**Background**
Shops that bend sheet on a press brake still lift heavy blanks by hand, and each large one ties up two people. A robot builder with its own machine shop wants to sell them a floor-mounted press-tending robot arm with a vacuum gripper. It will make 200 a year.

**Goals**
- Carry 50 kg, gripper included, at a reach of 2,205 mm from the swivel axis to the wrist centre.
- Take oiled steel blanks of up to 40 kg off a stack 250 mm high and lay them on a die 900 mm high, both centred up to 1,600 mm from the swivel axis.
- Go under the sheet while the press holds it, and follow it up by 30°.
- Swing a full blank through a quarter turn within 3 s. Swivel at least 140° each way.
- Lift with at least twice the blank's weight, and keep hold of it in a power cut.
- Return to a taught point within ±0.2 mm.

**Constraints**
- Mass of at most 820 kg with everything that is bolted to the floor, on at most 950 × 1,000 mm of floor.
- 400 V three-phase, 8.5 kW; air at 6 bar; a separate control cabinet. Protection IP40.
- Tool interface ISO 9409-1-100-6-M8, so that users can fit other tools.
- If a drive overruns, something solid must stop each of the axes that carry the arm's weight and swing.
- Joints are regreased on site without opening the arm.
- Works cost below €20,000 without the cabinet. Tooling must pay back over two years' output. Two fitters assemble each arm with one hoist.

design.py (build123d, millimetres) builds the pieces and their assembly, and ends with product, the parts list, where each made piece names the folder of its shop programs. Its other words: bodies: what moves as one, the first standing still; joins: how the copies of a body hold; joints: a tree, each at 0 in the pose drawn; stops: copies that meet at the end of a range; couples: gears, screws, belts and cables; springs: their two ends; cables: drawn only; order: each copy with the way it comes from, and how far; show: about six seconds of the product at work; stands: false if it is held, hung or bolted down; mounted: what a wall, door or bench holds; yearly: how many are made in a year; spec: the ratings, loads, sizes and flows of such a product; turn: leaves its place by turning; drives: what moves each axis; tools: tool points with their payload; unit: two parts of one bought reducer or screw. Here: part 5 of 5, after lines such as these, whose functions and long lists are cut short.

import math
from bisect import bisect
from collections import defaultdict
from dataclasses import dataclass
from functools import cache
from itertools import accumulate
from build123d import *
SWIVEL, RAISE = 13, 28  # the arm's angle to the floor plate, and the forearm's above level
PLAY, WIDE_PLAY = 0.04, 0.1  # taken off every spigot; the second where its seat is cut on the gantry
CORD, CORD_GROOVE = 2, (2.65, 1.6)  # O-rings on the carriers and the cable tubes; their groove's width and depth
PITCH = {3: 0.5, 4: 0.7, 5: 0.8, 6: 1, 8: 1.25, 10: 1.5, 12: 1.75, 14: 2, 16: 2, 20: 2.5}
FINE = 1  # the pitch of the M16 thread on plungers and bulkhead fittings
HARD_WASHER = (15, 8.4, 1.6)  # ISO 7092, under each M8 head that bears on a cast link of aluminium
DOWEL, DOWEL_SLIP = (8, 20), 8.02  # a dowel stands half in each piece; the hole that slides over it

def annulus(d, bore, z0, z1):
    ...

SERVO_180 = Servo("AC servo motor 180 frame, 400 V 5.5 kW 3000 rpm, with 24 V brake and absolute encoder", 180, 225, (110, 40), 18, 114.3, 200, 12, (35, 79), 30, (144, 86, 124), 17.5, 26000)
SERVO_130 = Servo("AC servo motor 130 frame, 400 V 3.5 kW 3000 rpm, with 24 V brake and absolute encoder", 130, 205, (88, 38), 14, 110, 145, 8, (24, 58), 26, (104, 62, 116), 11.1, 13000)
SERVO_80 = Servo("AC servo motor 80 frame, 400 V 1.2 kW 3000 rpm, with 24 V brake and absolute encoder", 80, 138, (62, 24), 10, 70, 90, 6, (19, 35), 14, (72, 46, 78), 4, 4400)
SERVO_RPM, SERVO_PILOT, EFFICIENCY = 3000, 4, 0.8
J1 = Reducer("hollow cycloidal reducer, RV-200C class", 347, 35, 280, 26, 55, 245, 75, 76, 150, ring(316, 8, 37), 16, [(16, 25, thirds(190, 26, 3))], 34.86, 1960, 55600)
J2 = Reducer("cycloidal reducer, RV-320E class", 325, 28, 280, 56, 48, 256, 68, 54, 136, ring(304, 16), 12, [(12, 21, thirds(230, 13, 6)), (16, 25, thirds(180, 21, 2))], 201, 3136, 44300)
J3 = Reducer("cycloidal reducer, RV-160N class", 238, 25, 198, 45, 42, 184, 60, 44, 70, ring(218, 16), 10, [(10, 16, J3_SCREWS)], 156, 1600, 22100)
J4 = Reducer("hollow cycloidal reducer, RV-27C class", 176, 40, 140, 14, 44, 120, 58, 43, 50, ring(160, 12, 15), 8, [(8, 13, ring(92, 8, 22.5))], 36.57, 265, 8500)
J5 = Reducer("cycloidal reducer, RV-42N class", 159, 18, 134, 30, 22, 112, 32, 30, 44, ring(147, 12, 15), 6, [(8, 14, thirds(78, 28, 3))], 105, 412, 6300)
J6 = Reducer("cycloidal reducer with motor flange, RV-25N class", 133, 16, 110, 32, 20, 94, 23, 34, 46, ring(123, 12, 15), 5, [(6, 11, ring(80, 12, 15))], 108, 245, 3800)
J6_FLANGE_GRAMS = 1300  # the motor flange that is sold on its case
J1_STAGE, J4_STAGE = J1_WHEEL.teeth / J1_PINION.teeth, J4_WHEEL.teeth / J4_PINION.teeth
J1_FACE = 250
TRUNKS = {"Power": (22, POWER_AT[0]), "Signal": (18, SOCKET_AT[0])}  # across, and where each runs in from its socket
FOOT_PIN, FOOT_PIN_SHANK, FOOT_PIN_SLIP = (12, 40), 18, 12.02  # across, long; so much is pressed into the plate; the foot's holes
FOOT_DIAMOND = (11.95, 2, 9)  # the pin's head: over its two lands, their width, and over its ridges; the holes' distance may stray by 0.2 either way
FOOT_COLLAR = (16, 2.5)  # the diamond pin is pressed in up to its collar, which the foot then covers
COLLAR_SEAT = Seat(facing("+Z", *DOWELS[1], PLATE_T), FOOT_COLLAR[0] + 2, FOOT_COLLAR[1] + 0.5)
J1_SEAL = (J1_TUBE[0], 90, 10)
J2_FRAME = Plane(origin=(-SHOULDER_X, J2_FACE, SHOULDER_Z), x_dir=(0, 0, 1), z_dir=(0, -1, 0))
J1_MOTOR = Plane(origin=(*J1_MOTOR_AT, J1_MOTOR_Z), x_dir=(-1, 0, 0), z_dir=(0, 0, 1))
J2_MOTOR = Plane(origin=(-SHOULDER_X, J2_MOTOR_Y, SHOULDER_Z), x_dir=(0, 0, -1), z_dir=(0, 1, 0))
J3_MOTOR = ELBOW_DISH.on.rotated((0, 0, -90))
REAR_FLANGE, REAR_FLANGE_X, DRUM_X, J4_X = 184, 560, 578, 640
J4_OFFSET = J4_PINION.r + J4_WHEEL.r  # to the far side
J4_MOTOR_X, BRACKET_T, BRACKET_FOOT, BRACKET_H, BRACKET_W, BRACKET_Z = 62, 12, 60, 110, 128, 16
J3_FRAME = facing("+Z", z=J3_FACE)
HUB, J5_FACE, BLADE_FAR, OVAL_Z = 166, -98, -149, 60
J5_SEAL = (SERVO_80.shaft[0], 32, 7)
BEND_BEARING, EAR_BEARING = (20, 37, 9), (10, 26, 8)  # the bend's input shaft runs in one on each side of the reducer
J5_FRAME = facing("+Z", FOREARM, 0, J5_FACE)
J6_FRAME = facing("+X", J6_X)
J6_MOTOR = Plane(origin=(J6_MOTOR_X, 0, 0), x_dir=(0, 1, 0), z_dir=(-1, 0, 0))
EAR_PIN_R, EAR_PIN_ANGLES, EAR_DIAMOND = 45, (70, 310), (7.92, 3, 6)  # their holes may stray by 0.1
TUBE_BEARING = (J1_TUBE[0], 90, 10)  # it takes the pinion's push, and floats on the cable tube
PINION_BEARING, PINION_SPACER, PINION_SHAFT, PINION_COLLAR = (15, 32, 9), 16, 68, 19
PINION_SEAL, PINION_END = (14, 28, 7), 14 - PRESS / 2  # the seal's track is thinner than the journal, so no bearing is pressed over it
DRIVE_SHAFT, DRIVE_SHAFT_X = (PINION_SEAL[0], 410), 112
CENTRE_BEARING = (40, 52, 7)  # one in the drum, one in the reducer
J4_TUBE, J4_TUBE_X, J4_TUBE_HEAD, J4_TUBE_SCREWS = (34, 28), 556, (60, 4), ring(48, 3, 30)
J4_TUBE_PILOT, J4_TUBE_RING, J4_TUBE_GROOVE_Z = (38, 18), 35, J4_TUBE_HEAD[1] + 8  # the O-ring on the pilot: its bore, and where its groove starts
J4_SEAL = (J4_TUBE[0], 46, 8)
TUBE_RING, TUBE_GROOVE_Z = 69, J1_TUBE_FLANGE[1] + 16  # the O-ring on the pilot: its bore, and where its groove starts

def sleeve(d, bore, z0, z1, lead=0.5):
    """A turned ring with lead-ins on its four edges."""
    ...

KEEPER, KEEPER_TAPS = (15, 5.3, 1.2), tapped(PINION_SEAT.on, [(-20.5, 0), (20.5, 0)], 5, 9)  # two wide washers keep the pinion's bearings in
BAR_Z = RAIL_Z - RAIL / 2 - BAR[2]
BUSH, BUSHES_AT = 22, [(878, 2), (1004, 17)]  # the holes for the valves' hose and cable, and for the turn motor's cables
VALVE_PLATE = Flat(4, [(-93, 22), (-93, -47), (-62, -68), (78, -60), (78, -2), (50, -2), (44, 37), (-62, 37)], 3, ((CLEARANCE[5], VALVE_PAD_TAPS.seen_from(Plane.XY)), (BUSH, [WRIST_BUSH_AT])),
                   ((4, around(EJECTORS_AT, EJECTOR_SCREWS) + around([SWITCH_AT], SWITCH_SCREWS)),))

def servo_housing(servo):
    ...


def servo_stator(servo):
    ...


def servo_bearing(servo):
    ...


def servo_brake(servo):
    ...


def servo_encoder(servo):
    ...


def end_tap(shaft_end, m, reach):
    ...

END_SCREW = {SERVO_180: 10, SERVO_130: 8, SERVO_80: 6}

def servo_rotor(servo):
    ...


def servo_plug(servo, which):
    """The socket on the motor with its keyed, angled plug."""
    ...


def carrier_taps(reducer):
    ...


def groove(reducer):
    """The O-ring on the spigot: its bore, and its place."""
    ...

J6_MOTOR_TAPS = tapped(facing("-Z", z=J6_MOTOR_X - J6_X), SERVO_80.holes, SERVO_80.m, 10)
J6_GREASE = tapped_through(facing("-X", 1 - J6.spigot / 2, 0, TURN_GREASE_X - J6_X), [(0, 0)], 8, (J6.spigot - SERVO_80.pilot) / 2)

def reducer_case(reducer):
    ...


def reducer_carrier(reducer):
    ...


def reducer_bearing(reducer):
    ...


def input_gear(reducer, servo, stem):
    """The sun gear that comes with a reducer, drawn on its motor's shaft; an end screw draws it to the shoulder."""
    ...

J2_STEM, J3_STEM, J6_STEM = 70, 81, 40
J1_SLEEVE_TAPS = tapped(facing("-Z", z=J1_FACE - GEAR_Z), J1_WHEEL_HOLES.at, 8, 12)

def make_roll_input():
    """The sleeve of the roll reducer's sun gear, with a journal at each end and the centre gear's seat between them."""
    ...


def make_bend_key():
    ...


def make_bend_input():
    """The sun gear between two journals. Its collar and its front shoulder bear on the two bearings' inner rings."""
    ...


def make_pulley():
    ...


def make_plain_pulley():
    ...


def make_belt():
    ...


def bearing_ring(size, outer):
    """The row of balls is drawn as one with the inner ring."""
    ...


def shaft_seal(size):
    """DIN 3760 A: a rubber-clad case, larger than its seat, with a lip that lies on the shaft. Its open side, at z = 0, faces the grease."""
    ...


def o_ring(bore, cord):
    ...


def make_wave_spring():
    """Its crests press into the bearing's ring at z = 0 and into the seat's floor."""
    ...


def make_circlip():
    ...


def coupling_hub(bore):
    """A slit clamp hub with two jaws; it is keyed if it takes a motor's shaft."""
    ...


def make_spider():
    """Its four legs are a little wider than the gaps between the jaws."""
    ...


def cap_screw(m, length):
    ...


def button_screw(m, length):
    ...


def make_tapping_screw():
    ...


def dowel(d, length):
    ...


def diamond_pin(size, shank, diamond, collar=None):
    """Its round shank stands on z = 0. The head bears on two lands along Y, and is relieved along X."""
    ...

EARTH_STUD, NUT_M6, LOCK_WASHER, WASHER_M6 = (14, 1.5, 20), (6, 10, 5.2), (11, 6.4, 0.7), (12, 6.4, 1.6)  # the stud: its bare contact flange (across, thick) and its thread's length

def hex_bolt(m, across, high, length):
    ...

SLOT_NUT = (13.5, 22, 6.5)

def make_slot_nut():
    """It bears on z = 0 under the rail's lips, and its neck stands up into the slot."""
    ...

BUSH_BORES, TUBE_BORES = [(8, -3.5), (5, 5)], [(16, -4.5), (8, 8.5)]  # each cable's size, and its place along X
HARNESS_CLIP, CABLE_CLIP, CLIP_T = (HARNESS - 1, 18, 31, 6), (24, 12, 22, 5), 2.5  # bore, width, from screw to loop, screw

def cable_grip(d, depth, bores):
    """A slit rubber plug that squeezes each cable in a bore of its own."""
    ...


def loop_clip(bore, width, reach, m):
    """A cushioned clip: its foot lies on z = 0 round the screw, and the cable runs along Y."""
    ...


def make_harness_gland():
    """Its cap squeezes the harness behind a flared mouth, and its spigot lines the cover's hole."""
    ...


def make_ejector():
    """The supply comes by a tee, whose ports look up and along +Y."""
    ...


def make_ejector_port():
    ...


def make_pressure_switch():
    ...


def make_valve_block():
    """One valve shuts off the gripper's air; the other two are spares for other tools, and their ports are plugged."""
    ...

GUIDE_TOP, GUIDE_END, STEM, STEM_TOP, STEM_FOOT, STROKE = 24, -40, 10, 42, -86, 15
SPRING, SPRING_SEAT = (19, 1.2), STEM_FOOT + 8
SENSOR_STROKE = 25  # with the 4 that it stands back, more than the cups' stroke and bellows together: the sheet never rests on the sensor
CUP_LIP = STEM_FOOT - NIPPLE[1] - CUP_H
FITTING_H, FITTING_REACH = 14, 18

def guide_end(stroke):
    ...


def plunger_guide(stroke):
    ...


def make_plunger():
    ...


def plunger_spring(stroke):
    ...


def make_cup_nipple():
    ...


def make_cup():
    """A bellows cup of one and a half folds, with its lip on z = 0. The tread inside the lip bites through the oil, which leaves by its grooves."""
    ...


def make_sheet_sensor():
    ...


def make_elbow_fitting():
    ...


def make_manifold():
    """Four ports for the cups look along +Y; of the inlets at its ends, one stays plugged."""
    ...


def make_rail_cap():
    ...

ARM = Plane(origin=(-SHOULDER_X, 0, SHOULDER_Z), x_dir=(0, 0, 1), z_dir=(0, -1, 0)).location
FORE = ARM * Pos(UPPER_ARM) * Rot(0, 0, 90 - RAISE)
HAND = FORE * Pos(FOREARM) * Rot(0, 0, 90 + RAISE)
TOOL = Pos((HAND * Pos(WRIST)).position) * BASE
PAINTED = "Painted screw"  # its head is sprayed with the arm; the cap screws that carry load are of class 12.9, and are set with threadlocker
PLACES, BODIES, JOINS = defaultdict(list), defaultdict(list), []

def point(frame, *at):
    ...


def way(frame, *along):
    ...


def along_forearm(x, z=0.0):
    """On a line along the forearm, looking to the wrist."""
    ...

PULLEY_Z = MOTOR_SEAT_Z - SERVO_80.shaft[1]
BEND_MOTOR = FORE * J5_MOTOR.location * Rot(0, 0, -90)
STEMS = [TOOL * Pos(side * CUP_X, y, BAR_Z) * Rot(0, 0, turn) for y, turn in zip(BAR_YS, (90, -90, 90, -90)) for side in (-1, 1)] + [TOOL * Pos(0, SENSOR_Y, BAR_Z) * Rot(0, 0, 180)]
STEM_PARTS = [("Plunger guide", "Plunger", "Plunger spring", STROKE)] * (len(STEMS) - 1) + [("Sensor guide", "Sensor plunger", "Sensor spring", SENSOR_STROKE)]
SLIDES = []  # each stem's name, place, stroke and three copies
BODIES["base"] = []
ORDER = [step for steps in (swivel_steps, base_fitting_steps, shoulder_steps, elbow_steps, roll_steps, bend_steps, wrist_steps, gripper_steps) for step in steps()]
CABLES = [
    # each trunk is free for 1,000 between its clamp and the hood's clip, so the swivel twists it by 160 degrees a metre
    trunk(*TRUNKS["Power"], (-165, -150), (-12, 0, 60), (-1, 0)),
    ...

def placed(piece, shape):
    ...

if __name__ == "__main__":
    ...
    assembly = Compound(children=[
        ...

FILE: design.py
        *placed("Elbow main bearing", reducer_bearing(J3)),  # Elbow main bearing
        *placed("Elbow O-ring", o_ring(groove(J3)[0], J3.cord)),  # Elbow O-ring
        *placed("Elbow face ring", o_ring(J3.face_ring, CORD)),  # Elbow face ring
        *placed("Elbow input gear", input_gear(J3, SERVO_130, J3_STEM)),  # Elbow input gear
        *placed("Servo 80 housing", servo_housing(SERVO_80)),  # Servo 80 housing
        *placed("Servo 80 stator", servo_stator(SERVO_80)),  # Servo 80 stator
        *placed("Servo 80 brake", servo_brake(SERVO_80)),  # Servo 80 brake
        *placed("Servo 80 encoder", servo_encoder(SERVO_80)),  # Servo 80 encoder
        *placed("Servo 80 power plug", servo_plug(SERVO_80, 0)),  # Servo 80 power plug
        *placed("Servo 80 encoder plug", servo_plug(SERVO_80, 1)),  # Servo 80 encoder plug
        *placed("Servo 80 bearing", servo_bearing(SERVO_80)),  # Servo 80 bearing
        *placed("Servo 80 rotor", servo_rotor(SERVO_80)),  # Servo 80 rotor
        *placed("Roll input sleeve", make_roll_input()),  # Roll input sleeve
        *placed("Roll input bearing", sleeve(CENTRE_BEARING[1], CENTRE_BEARING[0] + PLAY, 0, CENTRE_BEARING[2])),  # Roll input bearing
        *placed("Roll case", reducer_case(J4)),  # Roll case
        *placed("Roll carrier", reducer_carrier(J4)),  # Roll carrier
        *placed("Roll main bearing", reducer_bearing(J4)),  # Roll main bearing
        *placed("Roll O-ring", o_ring(groove(J4)[0], J4.cord)),  # Roll O-ring
        *placed("Roll face ring", o_ring(J4.face_ring, CORD)),  # Roll face ring
        *placed("Roll shaft seal", shaft_seal(J4_SEAL)),  # Roll shaft seal
        *placed("Pinion bearing outer ring", bearing_ring(PINION_BEARING, True)),  # Pinion bearing outer ring
        *placed("Pinion bearing inner ring", bearing_ring(PINION_BEARING, False)),  # Pinion bearing inner ring
        *placed("Pinion spacer", sleeve(PINION_COLLAR, PINION_BEARING[0] + PLAY, 0, PINION_SPACER, 0.3)),  # Pinion spacer
        *placed("Circlip", make_circlip()),  # Circlip
        *placed("Keeper washer", annulus(*KEEPER[:2], 0, KEEPER[2])),  # Keeper washer
        *placed("Pinion shaft seal", shaft_seal(PINION_SEAL)),  # Pinion shaft seal
        *placed("Centre bearing outer ring", bearing_ring(CENTRE_BEARING, True)),  # Centre bearing outer ring
        *placed("Centre bearing inner ring", bearing_ring(CENTRE_BEARING, False)),  # Centre bearing inner ring
        *placed("Roll tube O-ring", o_ring(J4_TUBE_RING, CORD)),  # Roll tube O-ring
        *placed("Tube grip", cable_grip(J4_TUBE[1], 12, TUBE_BORES)),  # Tube grip
        *placed("Cable clip", loop_clip(*CABLE_CLIP)),  # Cable clip
        *placed("Motor hub", coupling_hub(SERVO_80.shaft[0])),  # Motor hub
        *placed("Coupling hub", coupling_hub(DRIVE_SHAFT[0])),  # Coupling hub
        *placed("Coupling spider", make_spider()),  # Coupling spider
        *placed("Harness gland", make_harness_gland()),  # Harness gland
        *placed("Bend input shaft", make_bend_input()),  # Bend input shaft
        *placed("Bend case", reducer_case(J5)),  # Bend case
        *placed("Bend carrier", reducer_carrier(J5)),  # Bend carrier
        *placed("Bend main bearing", reducer_bearing(J5)),  # Bend main bearing
        *placed("Bend O-ring", o_ring(groove(J5)[0], J5.cord)),  # Bend O-ring
        *placed("Bend face ring", o_ring(J5.face_ring, CORD)),  # Bend face ring
        *placed("Bend shaft seal", shaft_seal(J5_SEAL)),  # Bend shaft seal
        *placed("Pulley bearing outer ring", bearing_ring(BEND_BEARING, True)),  # Pulley bearing outer ring
        *placed("Pulley bearing inner ring", bearing_ring(BEND_BEARING, False)),  # Pulley bearing inner ring
        *placed("Ear bearing outer ring", bearing_ring(EAR_BEARING, True)),  # Ear bearing outer ring
        *placed("Ear bearing inner ring", bearing_ring(EAR_BEARING, False)),  # Ear bearing inner ring
        *placed("Wave spring", make_wave_spring()),  # Wave spring
        *placed("Bend key", make_bend_key()),  # Bend key
        *placed("Pulley", make_pulley()),  # Pulley
        *placed("Plain pulley", make_plain_pulley()),  # Plain pulley
        *placed("Belt", make_belt()),  # Belt
        *placed("Cable bush", cable_grip(BUSH, VALVE_PLATE.t, BUSH_BORES)),  # Cable bush
        *placed("Valve block", make_valve_block()),  # Valve block
        *placed("Turn case", reducer_case(J6)),  # Turn case
        *placed("Turn carrier", reducer_carrier(J6)),  # Turn carrier
        *placed("Turn main bearing", reducer_bearing(J6)),  # Turn main bearing
        *placed("Turn O-ring", o_ring(groove(J6)[0], J6.cord)),  # Turn O-ring
        *placed("Turn face ring", o_ring(J6.face_ring, CORD)),  # Turn face ring
        *placed("Servo 80 O-ring", o_ring(SERVO_80.pilot + 3.5, 1.5)),  # Servo 80 O-ring
        *placed("Turn input gear", input_gear(J6, SERVO_80, J6_STEM)),  # Turn input gear
        *placed("Ejector", make_ejector()),  # Ejector
        *placed("Ejector port", make_ejector_port()),  # Ejector port
        *placed("Pressure switch", make_pressure_switch()),  # Pressure switch
        *placed("Slot nut", make_slot_nut()),  # Slot nut
        *placed("Rail cap", make_rail_cap()),  # Rail cap
        *placed("Plunger guide", plunger_guide(STROKE)),  # Plunger guide
        *placed("Plunger", make_plunger()),  # Plunger
        *placed("Plunger spring", plunger_spring(STROKE)),  # Plunger spring
        *placed("Sensor guide", plunger_guide(SENSOR_STROKE)),  # Sensor guide
        *placed("Sensor plunger", make_plunger()),  # Sensor plunger
        *placed("Sensor spring", plunger_spring(SENSOR_STROKE)),  # Sensor spring
        *placed("Cup nipple", make_cup_nipple()),  # Cup nipple
        *placed("Suction cup", make_cup()),  # Suction cup
        *placed("Elbow fitting", make_elbow_fitting()),  # Elbow fitting
        *placed("Sheet sensor", make_sheet_sensor()),  # Sheet sensor
        *placed("Manifold", make_manifold()),  # Manifold
        *placed("Button screw M4x8", button_screw(4, 8)),  # Button screw M4x8
        *placed("Button screw M5x10", button_screw(5, 10)),  # Button screw M5x10
        *placed("Button screw M5x12", button_screw(5, 12)),  # Button screw M5x12
        *placed("Button screw M6x8", button_screw(6, 8)),  # Button screw M6x8
        *placed("Button screw M6x12", button_screw(6, 12)),  # Button screw M6x12
        *placed("Button screw M6x16", button_screw(6, 16)),  # Button screw M6x16
        *placed("Dowel 12x40", dowel(*FOOT_PIN)),  # Dowel 12x40
        *placed("Diamond pin 12x40", diamond_pin(FOOT_PIN, FOOT_PIN_SHANK - COLLAR_SEAT.depth, FOOT_DIAMOND, FOOT_COLLAR)),  # Diamond pin 12x40
        *placed("Diamond pin 8x20", diamond_pin(DOWEL, DOWEL[1] / 2, EAR_DIAMOND)),  # Diamond pin 8x20
        *placed("Dowel 8x20", dowel(8, 20)),  # Dowel 8x20
        *placed("Jack screw M6x35", hex_bolt(6, 10, 4, 35)),  # Jack screw M6x35
        *placed("Painted button screw M5x10", button_screw(5, 10)),  # Painted button screw M5x10
        *placed("Painted screw M5x25", cap_screw(5, 25)),  # Painted screw M5x25
        *placed("Painted screw M6x30", cap_screw(6, 30)),  # Painted screw M6x30
        *placed("Painted screw M8x30", cap_screw(8, 30)),  # Painted screw M8x30
        *placed("Painted screw M8x35", cap_screw(8, 35)),  # Painted screw M8x35
        *placed("Painted screw M8x40", cap_screw(8, 40)),  # Painted screw M8x40
        *placed("Painted screw M8x55", cap_screw(8, 55)),  # Painted screw M8x55
        *placed("Painted screw M10x40", cap_screw(10, 40)),  # Painted screw M10x40
        *placed("Painted screw M12x40", cap_screw(12, 40)),  # Painted screw M12x40
        *placed("Painted screw M16x40", cap_screw(16, 40)),  # Painted screw M16x40
        *placed("Screw M4x8", cap_screw(4, 8)),  # Screw M4x8
        *placed("Screw M4x10", cap_screw(4, 10)),  # Screw M4x10
        *placed("Screw M4x14", cap_screw(4, 14)),  # Screw M4x14
        *placed("Screw M4x25", cap_screw(4, 25)),  # Screw M4x25
        *placed("Screw M4x30", cap_screw(4, 30)),  # Screw M4x30
        *placed("Screw M4x50", cap_screw(4, 50)),  # Screw M4x50
        *placed("Screw M5x10", cap_screw(5, 10)),  # Screw M5x10
        *placed("Screw M5x12", cap_screw(5, 12)),  # Screw M5x12
        *placed("Screw M5x25", cap_screw(5, 25)),  # Screw M5x25
        *placed("Screw M6x12", cap_screw(6, 12)),  # Screw M6x12
        *placed("Screw M6x16", cap_screw(6, 16)),  # Screw M6x16
        *placed("Screw M6x20", cap_screw(6, 20)),  # Screw M6x20
        *placed("Screw M6x25", cap_screw(6, 25)),  # Screw M6x25
        *placed("Screw M6x45", cap_screw(6, 45)),  # Screw M6x45
        *placed("Screw M6x60", cap_screw(6, 60)),  # Screw M6x60
        *placed("Screw M8x20", cap_screw(8, 20)),  # Screw M8x20
        *placed("Screw M8x25", cap_screw(8, 25)),  # Screw M8x25
        *placed("Screw M8x30", cap_screw(8, 30)),  # Screw M8x30
        *placed("Screw M8x50", cap_screw(8, 50)),  # Screw M8x50
        *placed("Screw M8x80", cap_screw(8, 80)),  # Screw M8x80
        *placed("Screw M10x35", cap_screw(10, 35)),  # Screw M10x35
        *placed("Screw M10x45", cap_screw(10, 45)),  # Screw M10x45
        *placed("Screw M12x40", cap_screw(12, 40)),  # Screw M12x40
        *placed("Screw M12x50", cap_screw(12, 50)),  # Screw M12x50
        *placed("Screw M16x55", cap_screw(16, 55)),  # Screw M16x55
        *placed("Screw M16x60", cap_screw(16, 60)),  # Screw M16x60
        *placed("Screw M16x70", cap_screw(16, 70)),  # Screw M16x70
        *placed("Screw M20x50", cap_screw(20, 50)),  # Screw M20x50
        *placed("Tapping screw", make_tapping_screw()),  # Tapping screw
        *placed("Washer M20", annulus(37, 21, 0, 3)),  # Washer M20
        *placed("Hard washer M20", annulus(37, 21, 0, 3)),  # Hard washer M20
        *placed("Washer M6", annulus(*WASHER_M6[:2], 0, WASHER_M6[2])),  # Washer M6
        *placed("Hard washer M8", annulus(*HARD_WASHER[:2], 0, HARD_WASHER[2])),  # Hard washer M8
    ])

# ---------------------------------------------------------------- the product
WHITE, BLACK = "#d9dadc paint", "black paint"
STEEL, ALUMINIUM = "steel", "aluminium"


def made(name, material, finish, **more):
    return {name: {"folder": name.lower().replace(" ", "_"), "material": material, "finish": finish, **more}}


def bought(name, sold_as, finish, material=None, grams=None, threads=()):
    more = {"material": material, "grams": grams and round(grams), "threads": list(threads)}
    return {name: {"bought": sold_as, "finish": finish, **{key: value for key, value in more.items() if value}}}


def tapped_threads(*features):
    return [{"male": False, "d": holes.m, "pitch": PITCH[holes.m], "from": point(place), "to": point(place, 0, 0, -holes.thread)} for holes in features for place in holes.places()]


def thread(male, d, pitch, z0, z1):
    return {"male": male, "d": d, "pitch": pitch, "from": [0, 0, z0], "to": [0, 0, z1]}


def servo_pieces(servo):
    size, grams = f"Servo {servo.frame}", servo.grams
    end = tapped_threads(end_tap(-servo.shaft[1], END_SCREW[servo], 2.5 * END_SCREW[servo]))
    parts = [("housing", BLACK, "aluminium", 0.26, ()), ("stator", "copper", "copper", 0.342, ()), ("rotor", STEEL, "steel", 0.24, end), ("bearing", STEEL, "steel", 0.015, ()),
             ("brake", "blackened steel", "steel", 0.10, ()), ("encoder", "green plastic", "plastic", 0.01, ()), ("power plug", "nickel", "zinc", 0.011, ()), ("encoder plug", "nickel", "zinc", 0.007, ())]
    pieces = bought(f"{size} O-ring", f"ORING {servo.pilot + 3.5:g}x1.5", "black rubber", "rubber NBR")
    for part, finish, material, share, threads in parts:
        pieces |= bought(f"{size} {part}", servo.label, finish, material, share * grams, threads)
    return pieces


def reducer_label(reducer):
    return f"{reducer.label}, ratio {reducer.ratio:g}, {reducer.rated} N m"


def reducer_pieces(name, reducer, finish, part, threads=()):
    label, grams = reducer_label(reducer), reducer.grams
    return (bought(f"{name} case", label, finish, "steel", 0.36 * grams + J6_FLANGE_GRAMS * (reducer is J6), tapped_threads(J6_MOTOR_TAPS, J6_GREASE) if reducer is J6 else ())
            | bought(f"{name} carrier", label, "blackened steel", "steel", 0.53 * grams, tapped_threads(*carrier_taps(reducer)))
            | bought(f"{name} main bearing", label, STEEL, "steel", 0.04 * grams) | bought(f"{name} {part}", label, STEEL, "steel", threads=threads)
            | bought(f"{name} O-ring", f"ORING {groove(reducer)[0]}x{reducer.cord}", "black rubber", "rubber NBR")
            | bought(f"{name} face ring", f"ORING {reducer.face_ring}x{CORD}", "black rubber", "rubber NBR"))


def bearing_pieces(name, number, size, grams):
    label = "ball bearing {}, {} x {} x {}".format(number, *size)
    return bought(f"{name} outer ring", label, STEEL, "steel", 0.6 * grams) | bought(f"{name} inner ring", label, STEEL, "steel", 0.4 * grams)


def plunger_pieces(guide, plunger, spring, stroke):
    label = f"spring plunger M16 x 1, {stroke} mm stroke, with compression spring 1.2 x 19 x {stroke + 40}"
    return (bought(guide, label, "nickel", "brass", 125 - 2 * stroke, [thread(True, 16, FINE, 0, GUIDE_TOP)]) | bought(spring, label, "nickel", "stainless steel 304", 5)
            | bought(plunger, label, "nickel", "stainless steel 303", 105, [thread(False, 10, 1.5, STEM_FOOT, STEM_FOOT + 12), thread(False, 6, 1, STEM_TOP, STEM_TOP - 8)]))


GEAR_STEEL, COUPLING_NAME = "case-hardening steel 16MnCr5", "backlash-free jaw coupling 35 mm, with clamp hubs and a polyurethane spider"
CUP_NAME, EJECTOR_NAME = "bellows suction cup 60 mm for oiled sheet, with a friction tread (0.35 on oil) and M10 nipple", "compact vacuum ejector with a supply valve open and a blow-off valve shut without current, check valve, vacuum switch and supply tee, 24 V 3 W"
STRONG = "structural steel S355"
PIECES = {
    **made("Floor plate", "mild steel S235", "#1d1816 paint"), **made("Base", "ductile iron", BLACK),
    **made("Turret", "ductile iron", WHITE), **made("Upper arm", "ductile iron", WHITE),
    **made("Rear forearm", "aluminium A356", WHITE), **made("Front forearm", "aluminium A356", WHITE),
    **made("Wrist body", "aluminium A356", WHITE), **made("Belt cover", "aluminium A356", WHITE),
    **made("Swivel pinion", GEAR_STEEL, STEEL), **made("Swivel centre gear", GEAR_STEEL, STEEL),
    **made("Roll pinion", GEAR_STEEL, STEEL), **made("Roll centre gear", GEAR_STEEL, STEEL),
    **made("End washer", "steel C45", "blackened steel"), **made("Drive shaft", "steel C45", "blackened steel"),
    **made("Swivel cable tube", "steel C45", "blackened steel"), **made("Roll cable tube", "steel C45", "blackened steel"),
    **made("Roll drum", "aluminium 6061-T6", WHITE), **made("Roll flange", "steel C45", WHITE),
    **made("Motor bracket", "aluminium 6061-T6", ALUMINIUM), **made("Motor plate", "mild steel S235", "blackened steel"),
    **made("Tool flange", "steel C45", "blackened steel"), **made("Tool spacer", "aluminium 6061-T6", ALUMINIUM),
    **made("Gripper plate", "aluminium 6061-T6", ALUMINIUM), **made("Rail", "aluminium 6063-T6", ALUMINIUM),
    **made("Cross bar", "aluminium 6061-T6", ALUMINIUM), **made("Sensor bar", "aluminium 6061-T6", ALUMINIUM),
    **made("Connector panel", "steel DC01", BLACK), **made("Elbow cover", "mild steel S235", WHITE), **made("Wrist cover", "steel DC01", BLACK),
    **made("Valve plate", STRONG, BLACK), **made("Service plate", STRONG, BLACK), **made("Cable hood", STRONG, BLACK),
    **made("Clamp plate", "mild steel S235", BLACK), **made("Zero plate", "steel DC01", WHITE), **made("Stop dog", "alloy steel 42CrMo4", BLACK),
    **made("Harness holder", STRONG, "#dccb84 paint"), **made("Stop pin", "steel C45", "blackened steel"), **made("Tension block", "steel C45", "blackened steel"),
    **made("Panel gasket", "rubber NBR", "black rubber"), **made("Elbow gasket", "rubber NBR", "black rubber"), **made("Belt gasket", "rubber NBR", "black rubber"),
    **made("Battery box", "ABS", "dark grey plastic"), **made("Battery board", "FR4", "green plastic"),
    **servo_pieces(SERVO_180), **servo_pieces(SERVO_130), **servo_pieces(SERVO_80),
    **reducer_pieces("Swivel", J1, "blackened steel", "input sleeve", tapped_threads(J1_SLEEVE_TAPS)), **reducer_pieces("Shoulder", J2, "blackened steel", "input gear"),
    **reducer_pieces("Elbow", J3, "blackened steel", "input gear"), **reducer_pieces("Roll", J4, WHITE, "input sleeve"), **reducer_pieces("Turn", J6, WHITE, "input gear"),
    **reducer_pieces("Bend", J5, WHITE, "input shaft", tapped_threads(end_tap(PULLEY_Z - J5_FACE, 6, 15))),
    **bought("Roll input bearing", reducer_label(J4), STEEL, "steel", 34),
    **bought("Sun bearing outer ring", reducer_label(J1), STEEL, "steel", 90), **bought("Sun bearing inner ring", reducer_label(J1), STEEL, "steel", 60),
    **bearing_pieces("Tube bearing", 61814, TUBE_BEARING, 140), **bearing_pieces("Pinion bearing", 6002, PINION_BEARING, 30), **bearing_pieces("Centre bearing", 61808, CENTRE_BEARING, 34),
    **bearing_pieces("Pulley bearing", 61904, BEND_BEARING, 38), **bearing_pieces("Ear bearing", 6000, EAR_BEARING, 19),
    **bought("Pinion spacer", "spacer ring 15 x 19 x 16", STEEL, "steel", 13), **bought("Keeper washer", "wide washer ISO 7093 for M5", "zinc steel", "steel"),
    "Circlip": {"bought": "circlip DIN 471 15 x 1", "finish": "blackened steel", "material": "spring steel", "flexible": True},
    "Wave spring": {"bought": "wave spring washer for a 26 mm bearing, 25.5 x 20.5 x 0.4, free height 2.1", "finish": "blackened steel", "material": "spring steel", "flexible": True},
    **bought("Tube O-ring", f"ORING {TUBE_RING}x{CORD}", "black rubber", "rubber NBR"), **bought("Roll tube O-ring", f"ORING {J4_TUBE_RING}x{CORD}", "black rubber", "rubber NBR"),
    **{key: value for name, size in (("Swivel", J1_SEAL), ("Roll", J4_SEAL), ("Pinion", PINION_SEAL), ("Bend", J5_SEAL))
       for key, value in bought(f"{name} shaft seal", "shaft seal DIN 3760 A {} x {} x {}".format(*size), "black rubber", "rubber NBR").items()},
    **bought("Pulley", "flanged toothed pulley HTD 5M, 32 teeth, keyed bore 19", ALUMINIUM, "aluminium", 95),
    **bought("Plain pulley", "toothed pulley HTD 5M without flanges, 32 teeth, keyed bore 19", ALUMINIUM, "aluminium", 90),
    **bought("Belt", "toothed belt HTD 610-5M-15", "black rubber", "rubber CR", 35), **bought("Bend key", "parallel key DIN 6885 A 6 x 6 x 18", STEEL, "steel"),
    **bought("Motor hub", COUPLING_NAME, ALUMINIUM, "aluminium", 40), **bought("Coupling hub", COUPLING_NAME, ALUMINIUM, "aluminium", 46),
    **bought("Coupling spider", COUPLING_NAME, "#b8281e rubber", "polyurethane rubber", 7),
    **bought("Stop sleeve", "polyurethane spring sleeve 50 x 34 x 34, 90 Shore A", "#3a2a26 rubber", "polyurethane rubber", 42),
    **bought("Shoulder buffer", "stop buffer 42 x 26 x 20 on a steel core", "black plastic", "steel and polyurethane", 90),
    **bought("Clamp shell", "shell of a harness clamp, 35 mm", "#3b3430 plastic", "PP", 25), **bought("Core plug", "push-in rubber plug 60 mm", "#d9dadc rubber", "rubber EPDM", 20),
    **bought("Cable bush", "slit rubber grommet for a 22 mm hole, for cables of 8 and 5", "black rubber", "rubber EPDM", 3),
    **bought("Tube grip", "slit rubber plug for a 28 mm tube, for cables of 16 and 8", "black rubber", "rubber EPDM", 7),
    **bought("Panel grommet", "rubber grommet for a 14 mm hole, for a cable of 8", "black rubber", "rubber EPDM", 1),
    **bought("Harness clip", "cushioned loop clip 35 mm", "zinc steel", "steel", 32), **bought("Cable clip", "cushioned loop clip 24 mm", "zinc steel", "steel", 14),
    **bought("Trunk clip", "cushioned loop clip 39 mm", "zinc steel", "steel", 35),
    **bought("Tube bush", "push-in edge bush for a 60 mm tube", "black rubber", "polyurethane rubber", 12),
    **{key: value for name, (d, _) in TRUNKS.items() for key, value in bought(f"{name} clamp shell", f"shell of a cable clamp DIN 3015-1, {d} mm", "#3b3430 plastic", "PP", 12).items()},
    **bought("Earth stud", "earthing weld stud M6 x 20 with contact flange", "nickel", "steel", 6, [thread(True, 6, 1, EARTH_STUD[1], sum(EARTH_STUD[1:]))]),
    **bought("Earth lug", "crimp ring terminal M6, angled 90 degrees, 4 mm2", "tin", "copper", 2),
    **bought("Lock washer M6", "serrated lock washer DIN 6798 A for M6", "zinc steel", "steel"),
    **bought("Junction box", "die-cast terminal box for the press's signals, with lugs and two glands", "light grey paint", "aluminium", 260),
    **bought("Power socket", "bulkhead housing Han 24B with six contact modules and earth, 690 V 40 A", "light grey paint", "aluminium", 420),
    **bought("Signal socket", "keyed flange socket MS3102 32-414, 52 contacts, 24 V 5 A", "nickel", "aluminium", 100),
    **bought("Air inlet", "bulkhead push-in union M16 x 1, 8 mm tube", "nickel", "brass", 45, [thread(True, 16, FINE, 0, -15)]),
    **bought("Harness gland", "flanged cable gland with strain relief and flared mouth, 36 mm", ALUMINIUM, "aluminium", 150),
    **bought("Grease nipple", "grease nipple DIN 71412 A M8", "zinc steel", "steel", 6, [thread(True, 8, 1.25, 0, -6)]),
    **bought("Sealing plug", "sealing screw plug M8 with hexagon socket", WHITE, "steel", threads=[thread(True, 8, 1.25, 0, -8)]),
    **bought("Outlet plug", "sealing screw plug M10 with hexagon socket", WHITE, "steel", threads=[thread(True, 10, 1.5, 0, -10)]),
    **bought("Drain plug", "sealing screw plug M14 with hexagon socket", BLACK, "steel", threads=[thread(True, 14, 2, 0, -14)]),
    **bought("Hard washer M8", "hardened washer ISO 7092 for M8, 300 HV", WHITE, "steel"),
    **bought("Hard washer M20", "hardened washer ISO 7089 for M20, 300 HV", "blackened steel", "steel"),
    **bought("Encoder battery", "lithium primary cell ER14505, 3.6 V 2.4 Ah", "#6b2f86 plastic", "steel", 18),
    **bought("Battery holder", "clip holder for one AA cell, with lugs, leads and plug", "black plastic", "PP", 6),
    **bought("Valve block", "manifold with three solenoid valves, 24 V 3 W, the gripper's one open without current", "#26292b plastic", "aluminium", 340),
    **bought("Ejector", EJECTOR_NAME, "#26292b plastic", "plastic", 95), **bought("Ejector port", EJECTOR_NAME, "#c8552c plastic", "plastic", 3),
    **bought("Pressure switch", "pressure switch on a four-way distributor, 24 V 0.5 W", "#26292b plastic", "plastic", 45),
    **plunger_pieces(*STEM_PARTS[0]), **plunger_pieces(*STEM_PARTS[-1]),
    **bought("Cup nipple", CUP_NAME, ALUMINIUM, "aluminium", 19, [thread(True, 10, 1.5, 0, 9)]), **bought("Suction cup", CUP_NAME, "#27347a rubber", "rubber NBR", 24),
    **bought("Sheet sensor", "inductive sheet sensor 30 mm, 24 V 0.3 W", "#d8d2c4 plastic", "plastic", 60, [thread(True, 10, 1.5, 0, 9)]),
    **bought("Elbow fitting", "swivel push-in elbow M6, 6 mm tube", "nickel", "brass", 12, [thread(True, 6, 1, 0, -6)]),
    **bought("Manifold", "vacuum manifold with four ports, 6 mm tube", ALUMINIUM, "aluminium", 70),
    **bought("Slot nut", "slot nut 8 M6", "zinc steel", "steel", 11, [thread(False, 6, 1, 1.5, -SLOT_NUT[2])]),
    **bought("Rail cap", "end cap 40 x 40 with a barbed pin", "black rubber", "rubber EPDM", 7),
    **bought("Lock nut M16", "thin hexagon nut M16 x 1", "nickel", "brass", 20, [thread(False, 16, FINE, 0, 8)]), **bought("Nut M6", "ISO4032 M6", "zinc steel"),
    **bought("Floor anchor", "socket-head floor anchor M20 x 200", "blackened steel", "steel"),  # drawn only down to the floor

    **{key: value for d, length in (FOOT_PIN, DOWEL)
       for key, value in bought(f"Diamond pin {d}x{length}", f"diamond locating pin {d} x {length} with a press-fit shank p6, hardened and ground", STEEL, "steel").items()},
    **bought("Tapping screw", "TAPPING 2.9x9.5", "zinc steel"),
    **{name: {"bought": f"{standard} {name.split()[-1]}", "finish": finish} for name in PLACES
       for start, standard, finish in (("Screw", "ISO4762", "blackened steel"), (PAINTED, "ISO4762", WHITE), ("Button screw", "ISO7380", "zinc steel"),
                                       ("Painted button screw", "ISO7380", WHITE), ("Jack screw", "ISO4017", "zinc steel"), ("Washer", "ISO7089", "zinc steel"), ("Dowel", "ISO2338", STEEL))
       if name.startswith(start)},
}


def hinge(name, on, moves, frame, **more):
    return {"name": name, "type": "hinge", "on": on, "moves": moves, "at": point(frame), "axis": way(frame, 0, 0, 1), **more}


def drive(joint, servo, copy, reducer, ratio):
    torque = servo.torque * ratio * EFFICIENCY
    return {"joint": joint, "by": [f"Servo {servo.frame} stator-{copy}", f"Servo {servo.frame} rotor-{copy}"], "rated": int(min(torque, reducer.rated)),
            "peak": int(min(3 * torque, 2.5 * reducer.rated)), "speed": int(6 * SERVO_RPM / ratio), "brake": True}


product = {
    "name": "Six-axis press-tending robot with vacuum gripper",
    "yearly": 200,
    "pieces": PIECES,
    "bodies": dict(BODIES),
    "joins": JOINS,
    "joints": [
        hinge("swivel", "base", "turret", Pos(0, 0, J1_FACE), range=[-160 - SWIVEL, 160 - SWIVEL]),
        hinge("shoulder", "turret", "upper arm", J2_FRAME.location, range=[-50, 110]),
        hinge("elbow", "upper arm", "rear forearm", FORE * J3_FRAME.location, range=[RAISE - 195, RAISE + 60]),
        hinge("roll", "rear forearm", "front forearm", along_forearm(J4_X), range=[-180, 180]),
        hinge("bend", "front forearm", "wrist", HAND * Pos(0, 0, J5_FACE), range=[-125 - 90 - RAISE, 125 - 90 - RAISE]),
        hinge("turn", "wrist", "gripper", HAND * J6_FRAME.location, range=[-360 - SWIVEL, 360 - SWIVEL]),
        hinge("swivel input", "turret", "swivel input", Pos(0, 0, J1_FACE)),
        hinge("swivel rotor", "turret", "swivel rotor", J1_MOTOR.location),
        hinge("shoulder rotor", "turret", "shoulder rotor", J2_MOTOR.location),
        hinge("elbow rotor", "upper arm", "elbow rotor", ARM * J3_MOTOR.location),
        hinge("roll input", "rear forearm", "roll input", along_forearm(J4_X)),
        hinge("roll rotor", "rear forearm", "roll rotor", along_forearm(J4_MOTOR_X, -J4_OFFSET)),
        hinge("bend input", "front forearm", "bend input", FORE * J5_FRAME.location),
        hinge("bend rotor", "front forearm", "bend rotor", BEND_MOTOR),
        hinge("turn rotor", "wrist", "turn rotor", HAND * J6_MOTOR.location),
        *[{"name": stem, "type": "slide", "on": "gripper", "moves": stem, "at": point(at), "axis": [0, 0, 1], "range": [0, stroke]} for stem, at, stroke, _ in SLIDES],
    ],
    "stops": [{"joint": stem, "at": end, "between": [plunger, guide]} for stem, _, stroke, (guide, plunger, _) in SLIDES for end in (0, stroke)],
    "springs": [{"copy": spring, "from": ["gripper", point(at, 0, 0, guide_end(stroke))], "to": [stem, point(at, 0, 0, SPRING_SEAT)]} for stem, at, stroke, (*_, spring) in SLIDES],
    "couples": [
        {"follows": "swivel input", "drive": "swivel", "ratio": J1.ratio, "between": ["Swivel input sleeve-1", "Swivel case-1"], "unit": True},
        {"follows": "swivel rotor", "drive": "swivel input", "ratio": -J1_STAGE, "between": ["Swivel pinion-1", "Swivel centre gear-1"]},
        {"follows": "shoulder rotor", "drive": "shoulder", "ratio": -J2.ratio, "between": ["Shoulder input gear-1", "Shoulder carrier-1"], "unit": True},
        {"follows": "elbow rotor", "drive": "elbow", "ratio": 1 - J3.ratio, "between": ["Elbow input gear-1", "Elbow case-1"], "unit": True},
        {"follows": "roll input", "drive": "roll", "ratio": -J4.ratio, "between": ["Roll input sleeve-1", "Roll carrier-1"], "unit": True},
        {"follows": "roll rotor", "drive": "roll input", "ratio": -J4_STAGE, "between": ["Roll pinion-1", "Roll centre gear-1"]},
        {"follows": "bend input", "drive": "bend", "ratio": J5.ratio, "between": ["Bend input shaft-1", "Bend carrier-1"], "unit": True},
        {"follows": "bend rotor", "drive": "bend input", "between": ["Pulley-1", "Plain pulley-1"], "belt": "Belt-1"},
        {"follows": "turn rotor", "drive": "turn", "ratio": -J6.ratio, "between": ["Turn input gear-1", "Turn carrier-1"], "unit": True},
    ],
    "drives": [drive("swivel", SERVO_130, 1, J1, J1.ratio * J1_STAGE), drive("shoulder", SERVO_180, 1, J2, J2.ratio), drive("elbow", SERVO_130, 2, J3, J3.ratio - 1),
               drive("roll", SERVO_80, 1, J4, J4.ratio * J4_STAGE), drive("bend", SERVO_80, 2, J5, J5.ratio), drive("turn", SERVO_80, 3, J6, J6.ratio)],
    # The arm's rated 50 kg is the gripper and some 40 more. At 0.8 bar of vacuum the eight bellows lift 890 N, 2.3 times that load's weight, and the lips hold 1,520 N.
    # On their treads an oiled blank slips at 0.35 x (1,520 - 392) / 40 = 9.9 m/s2. It is carried flat and stopped at 2.5 m/s2, in a power cut on the cabinet's buffer.
    # A blank tilts only while the press holds it, and the gripper turns over empty.
    "tools": [{"on": "Gripper plate-1", "at": point(TOOL, 0, 0, BAR_Z + CUP_LIP), "payload_kg": 40}],
    "cables": CABLES,
    "order": ORDER,
    "show": [
        {"move": {"swivel": 25, "shoulder": 24, "elbow": 4, "bend": -28, "turn": 25}, "seconds": 0.9},  # over the stack of blanks, whose top is 250 above the floor
        {"move": {"shoulder": 25, "elbow": 11, "bend": -36, **{stem: 10 for stem, *_ in SLIDES}}, "seconds": 0.5},  # down onto a blank
        {"move": {"shoulder": 24, "elbow": 4, "bend": -28, **{stem: 0 for stem, *_ in SLIDES}}, "seconds": 0.7},  # lift it flat
        {"move": {"swivel": -SWIVEL, "shoulder": 35, "elbow": -35, "bend": 0, "turn": -SWIVEL}, "seconds": 1.8},  # onto the die, 900 above the floor, where the press pinches it
        {"move": {"swivel": -80, "shoulder": 5, "elbow": -5, "roll": 180, "bend": -40, "turn": -SWIVEL - 90}, "seconds": 1.4},  # let go, and turn the empty gripper over
        {"move": {"swivel": -SWIVEL, "shoulder": 33, "elbow": 20, "bend": -3, "turn": -SWIVEL}, "seconds": 1.2},  # under the sheet
        {"move": {"shoulder": 4, "elbow": 38, "bend": -44}, "seconds": 0.8},  # follow it as it is bent up by 30 degrees
        {"move": {"swivel": 0, "shoulder": 0, "elbow": 0, "roll": 0, "bend": 0, "turn": 0}, "seconds": 1.4},
    ],
    "stands": False,
    "mounted": ["Floor plate-1", *[f"Floor anchor-{k}" for k in range(1, 5)]],
    # The watts are the cabinet's supply, as the six motors never work fully at once; the flow's 0.8 bar is a vacuum
    "spec": {"grams": 740000, "volts": 400, "watts": 8500, "ip": 40, "mates": [["Tool flange-1", "PCD 100"]],
             "flows": [{"of": "air", "bar": 0.8, "in": point(STEMS[0], 0, 0, CUP_LIP + 3), "out": point(STEMS[0], FITTING_REACH - 3, 0, STEM_TOP + FITTING_H), "bore": 2.5}]},
}
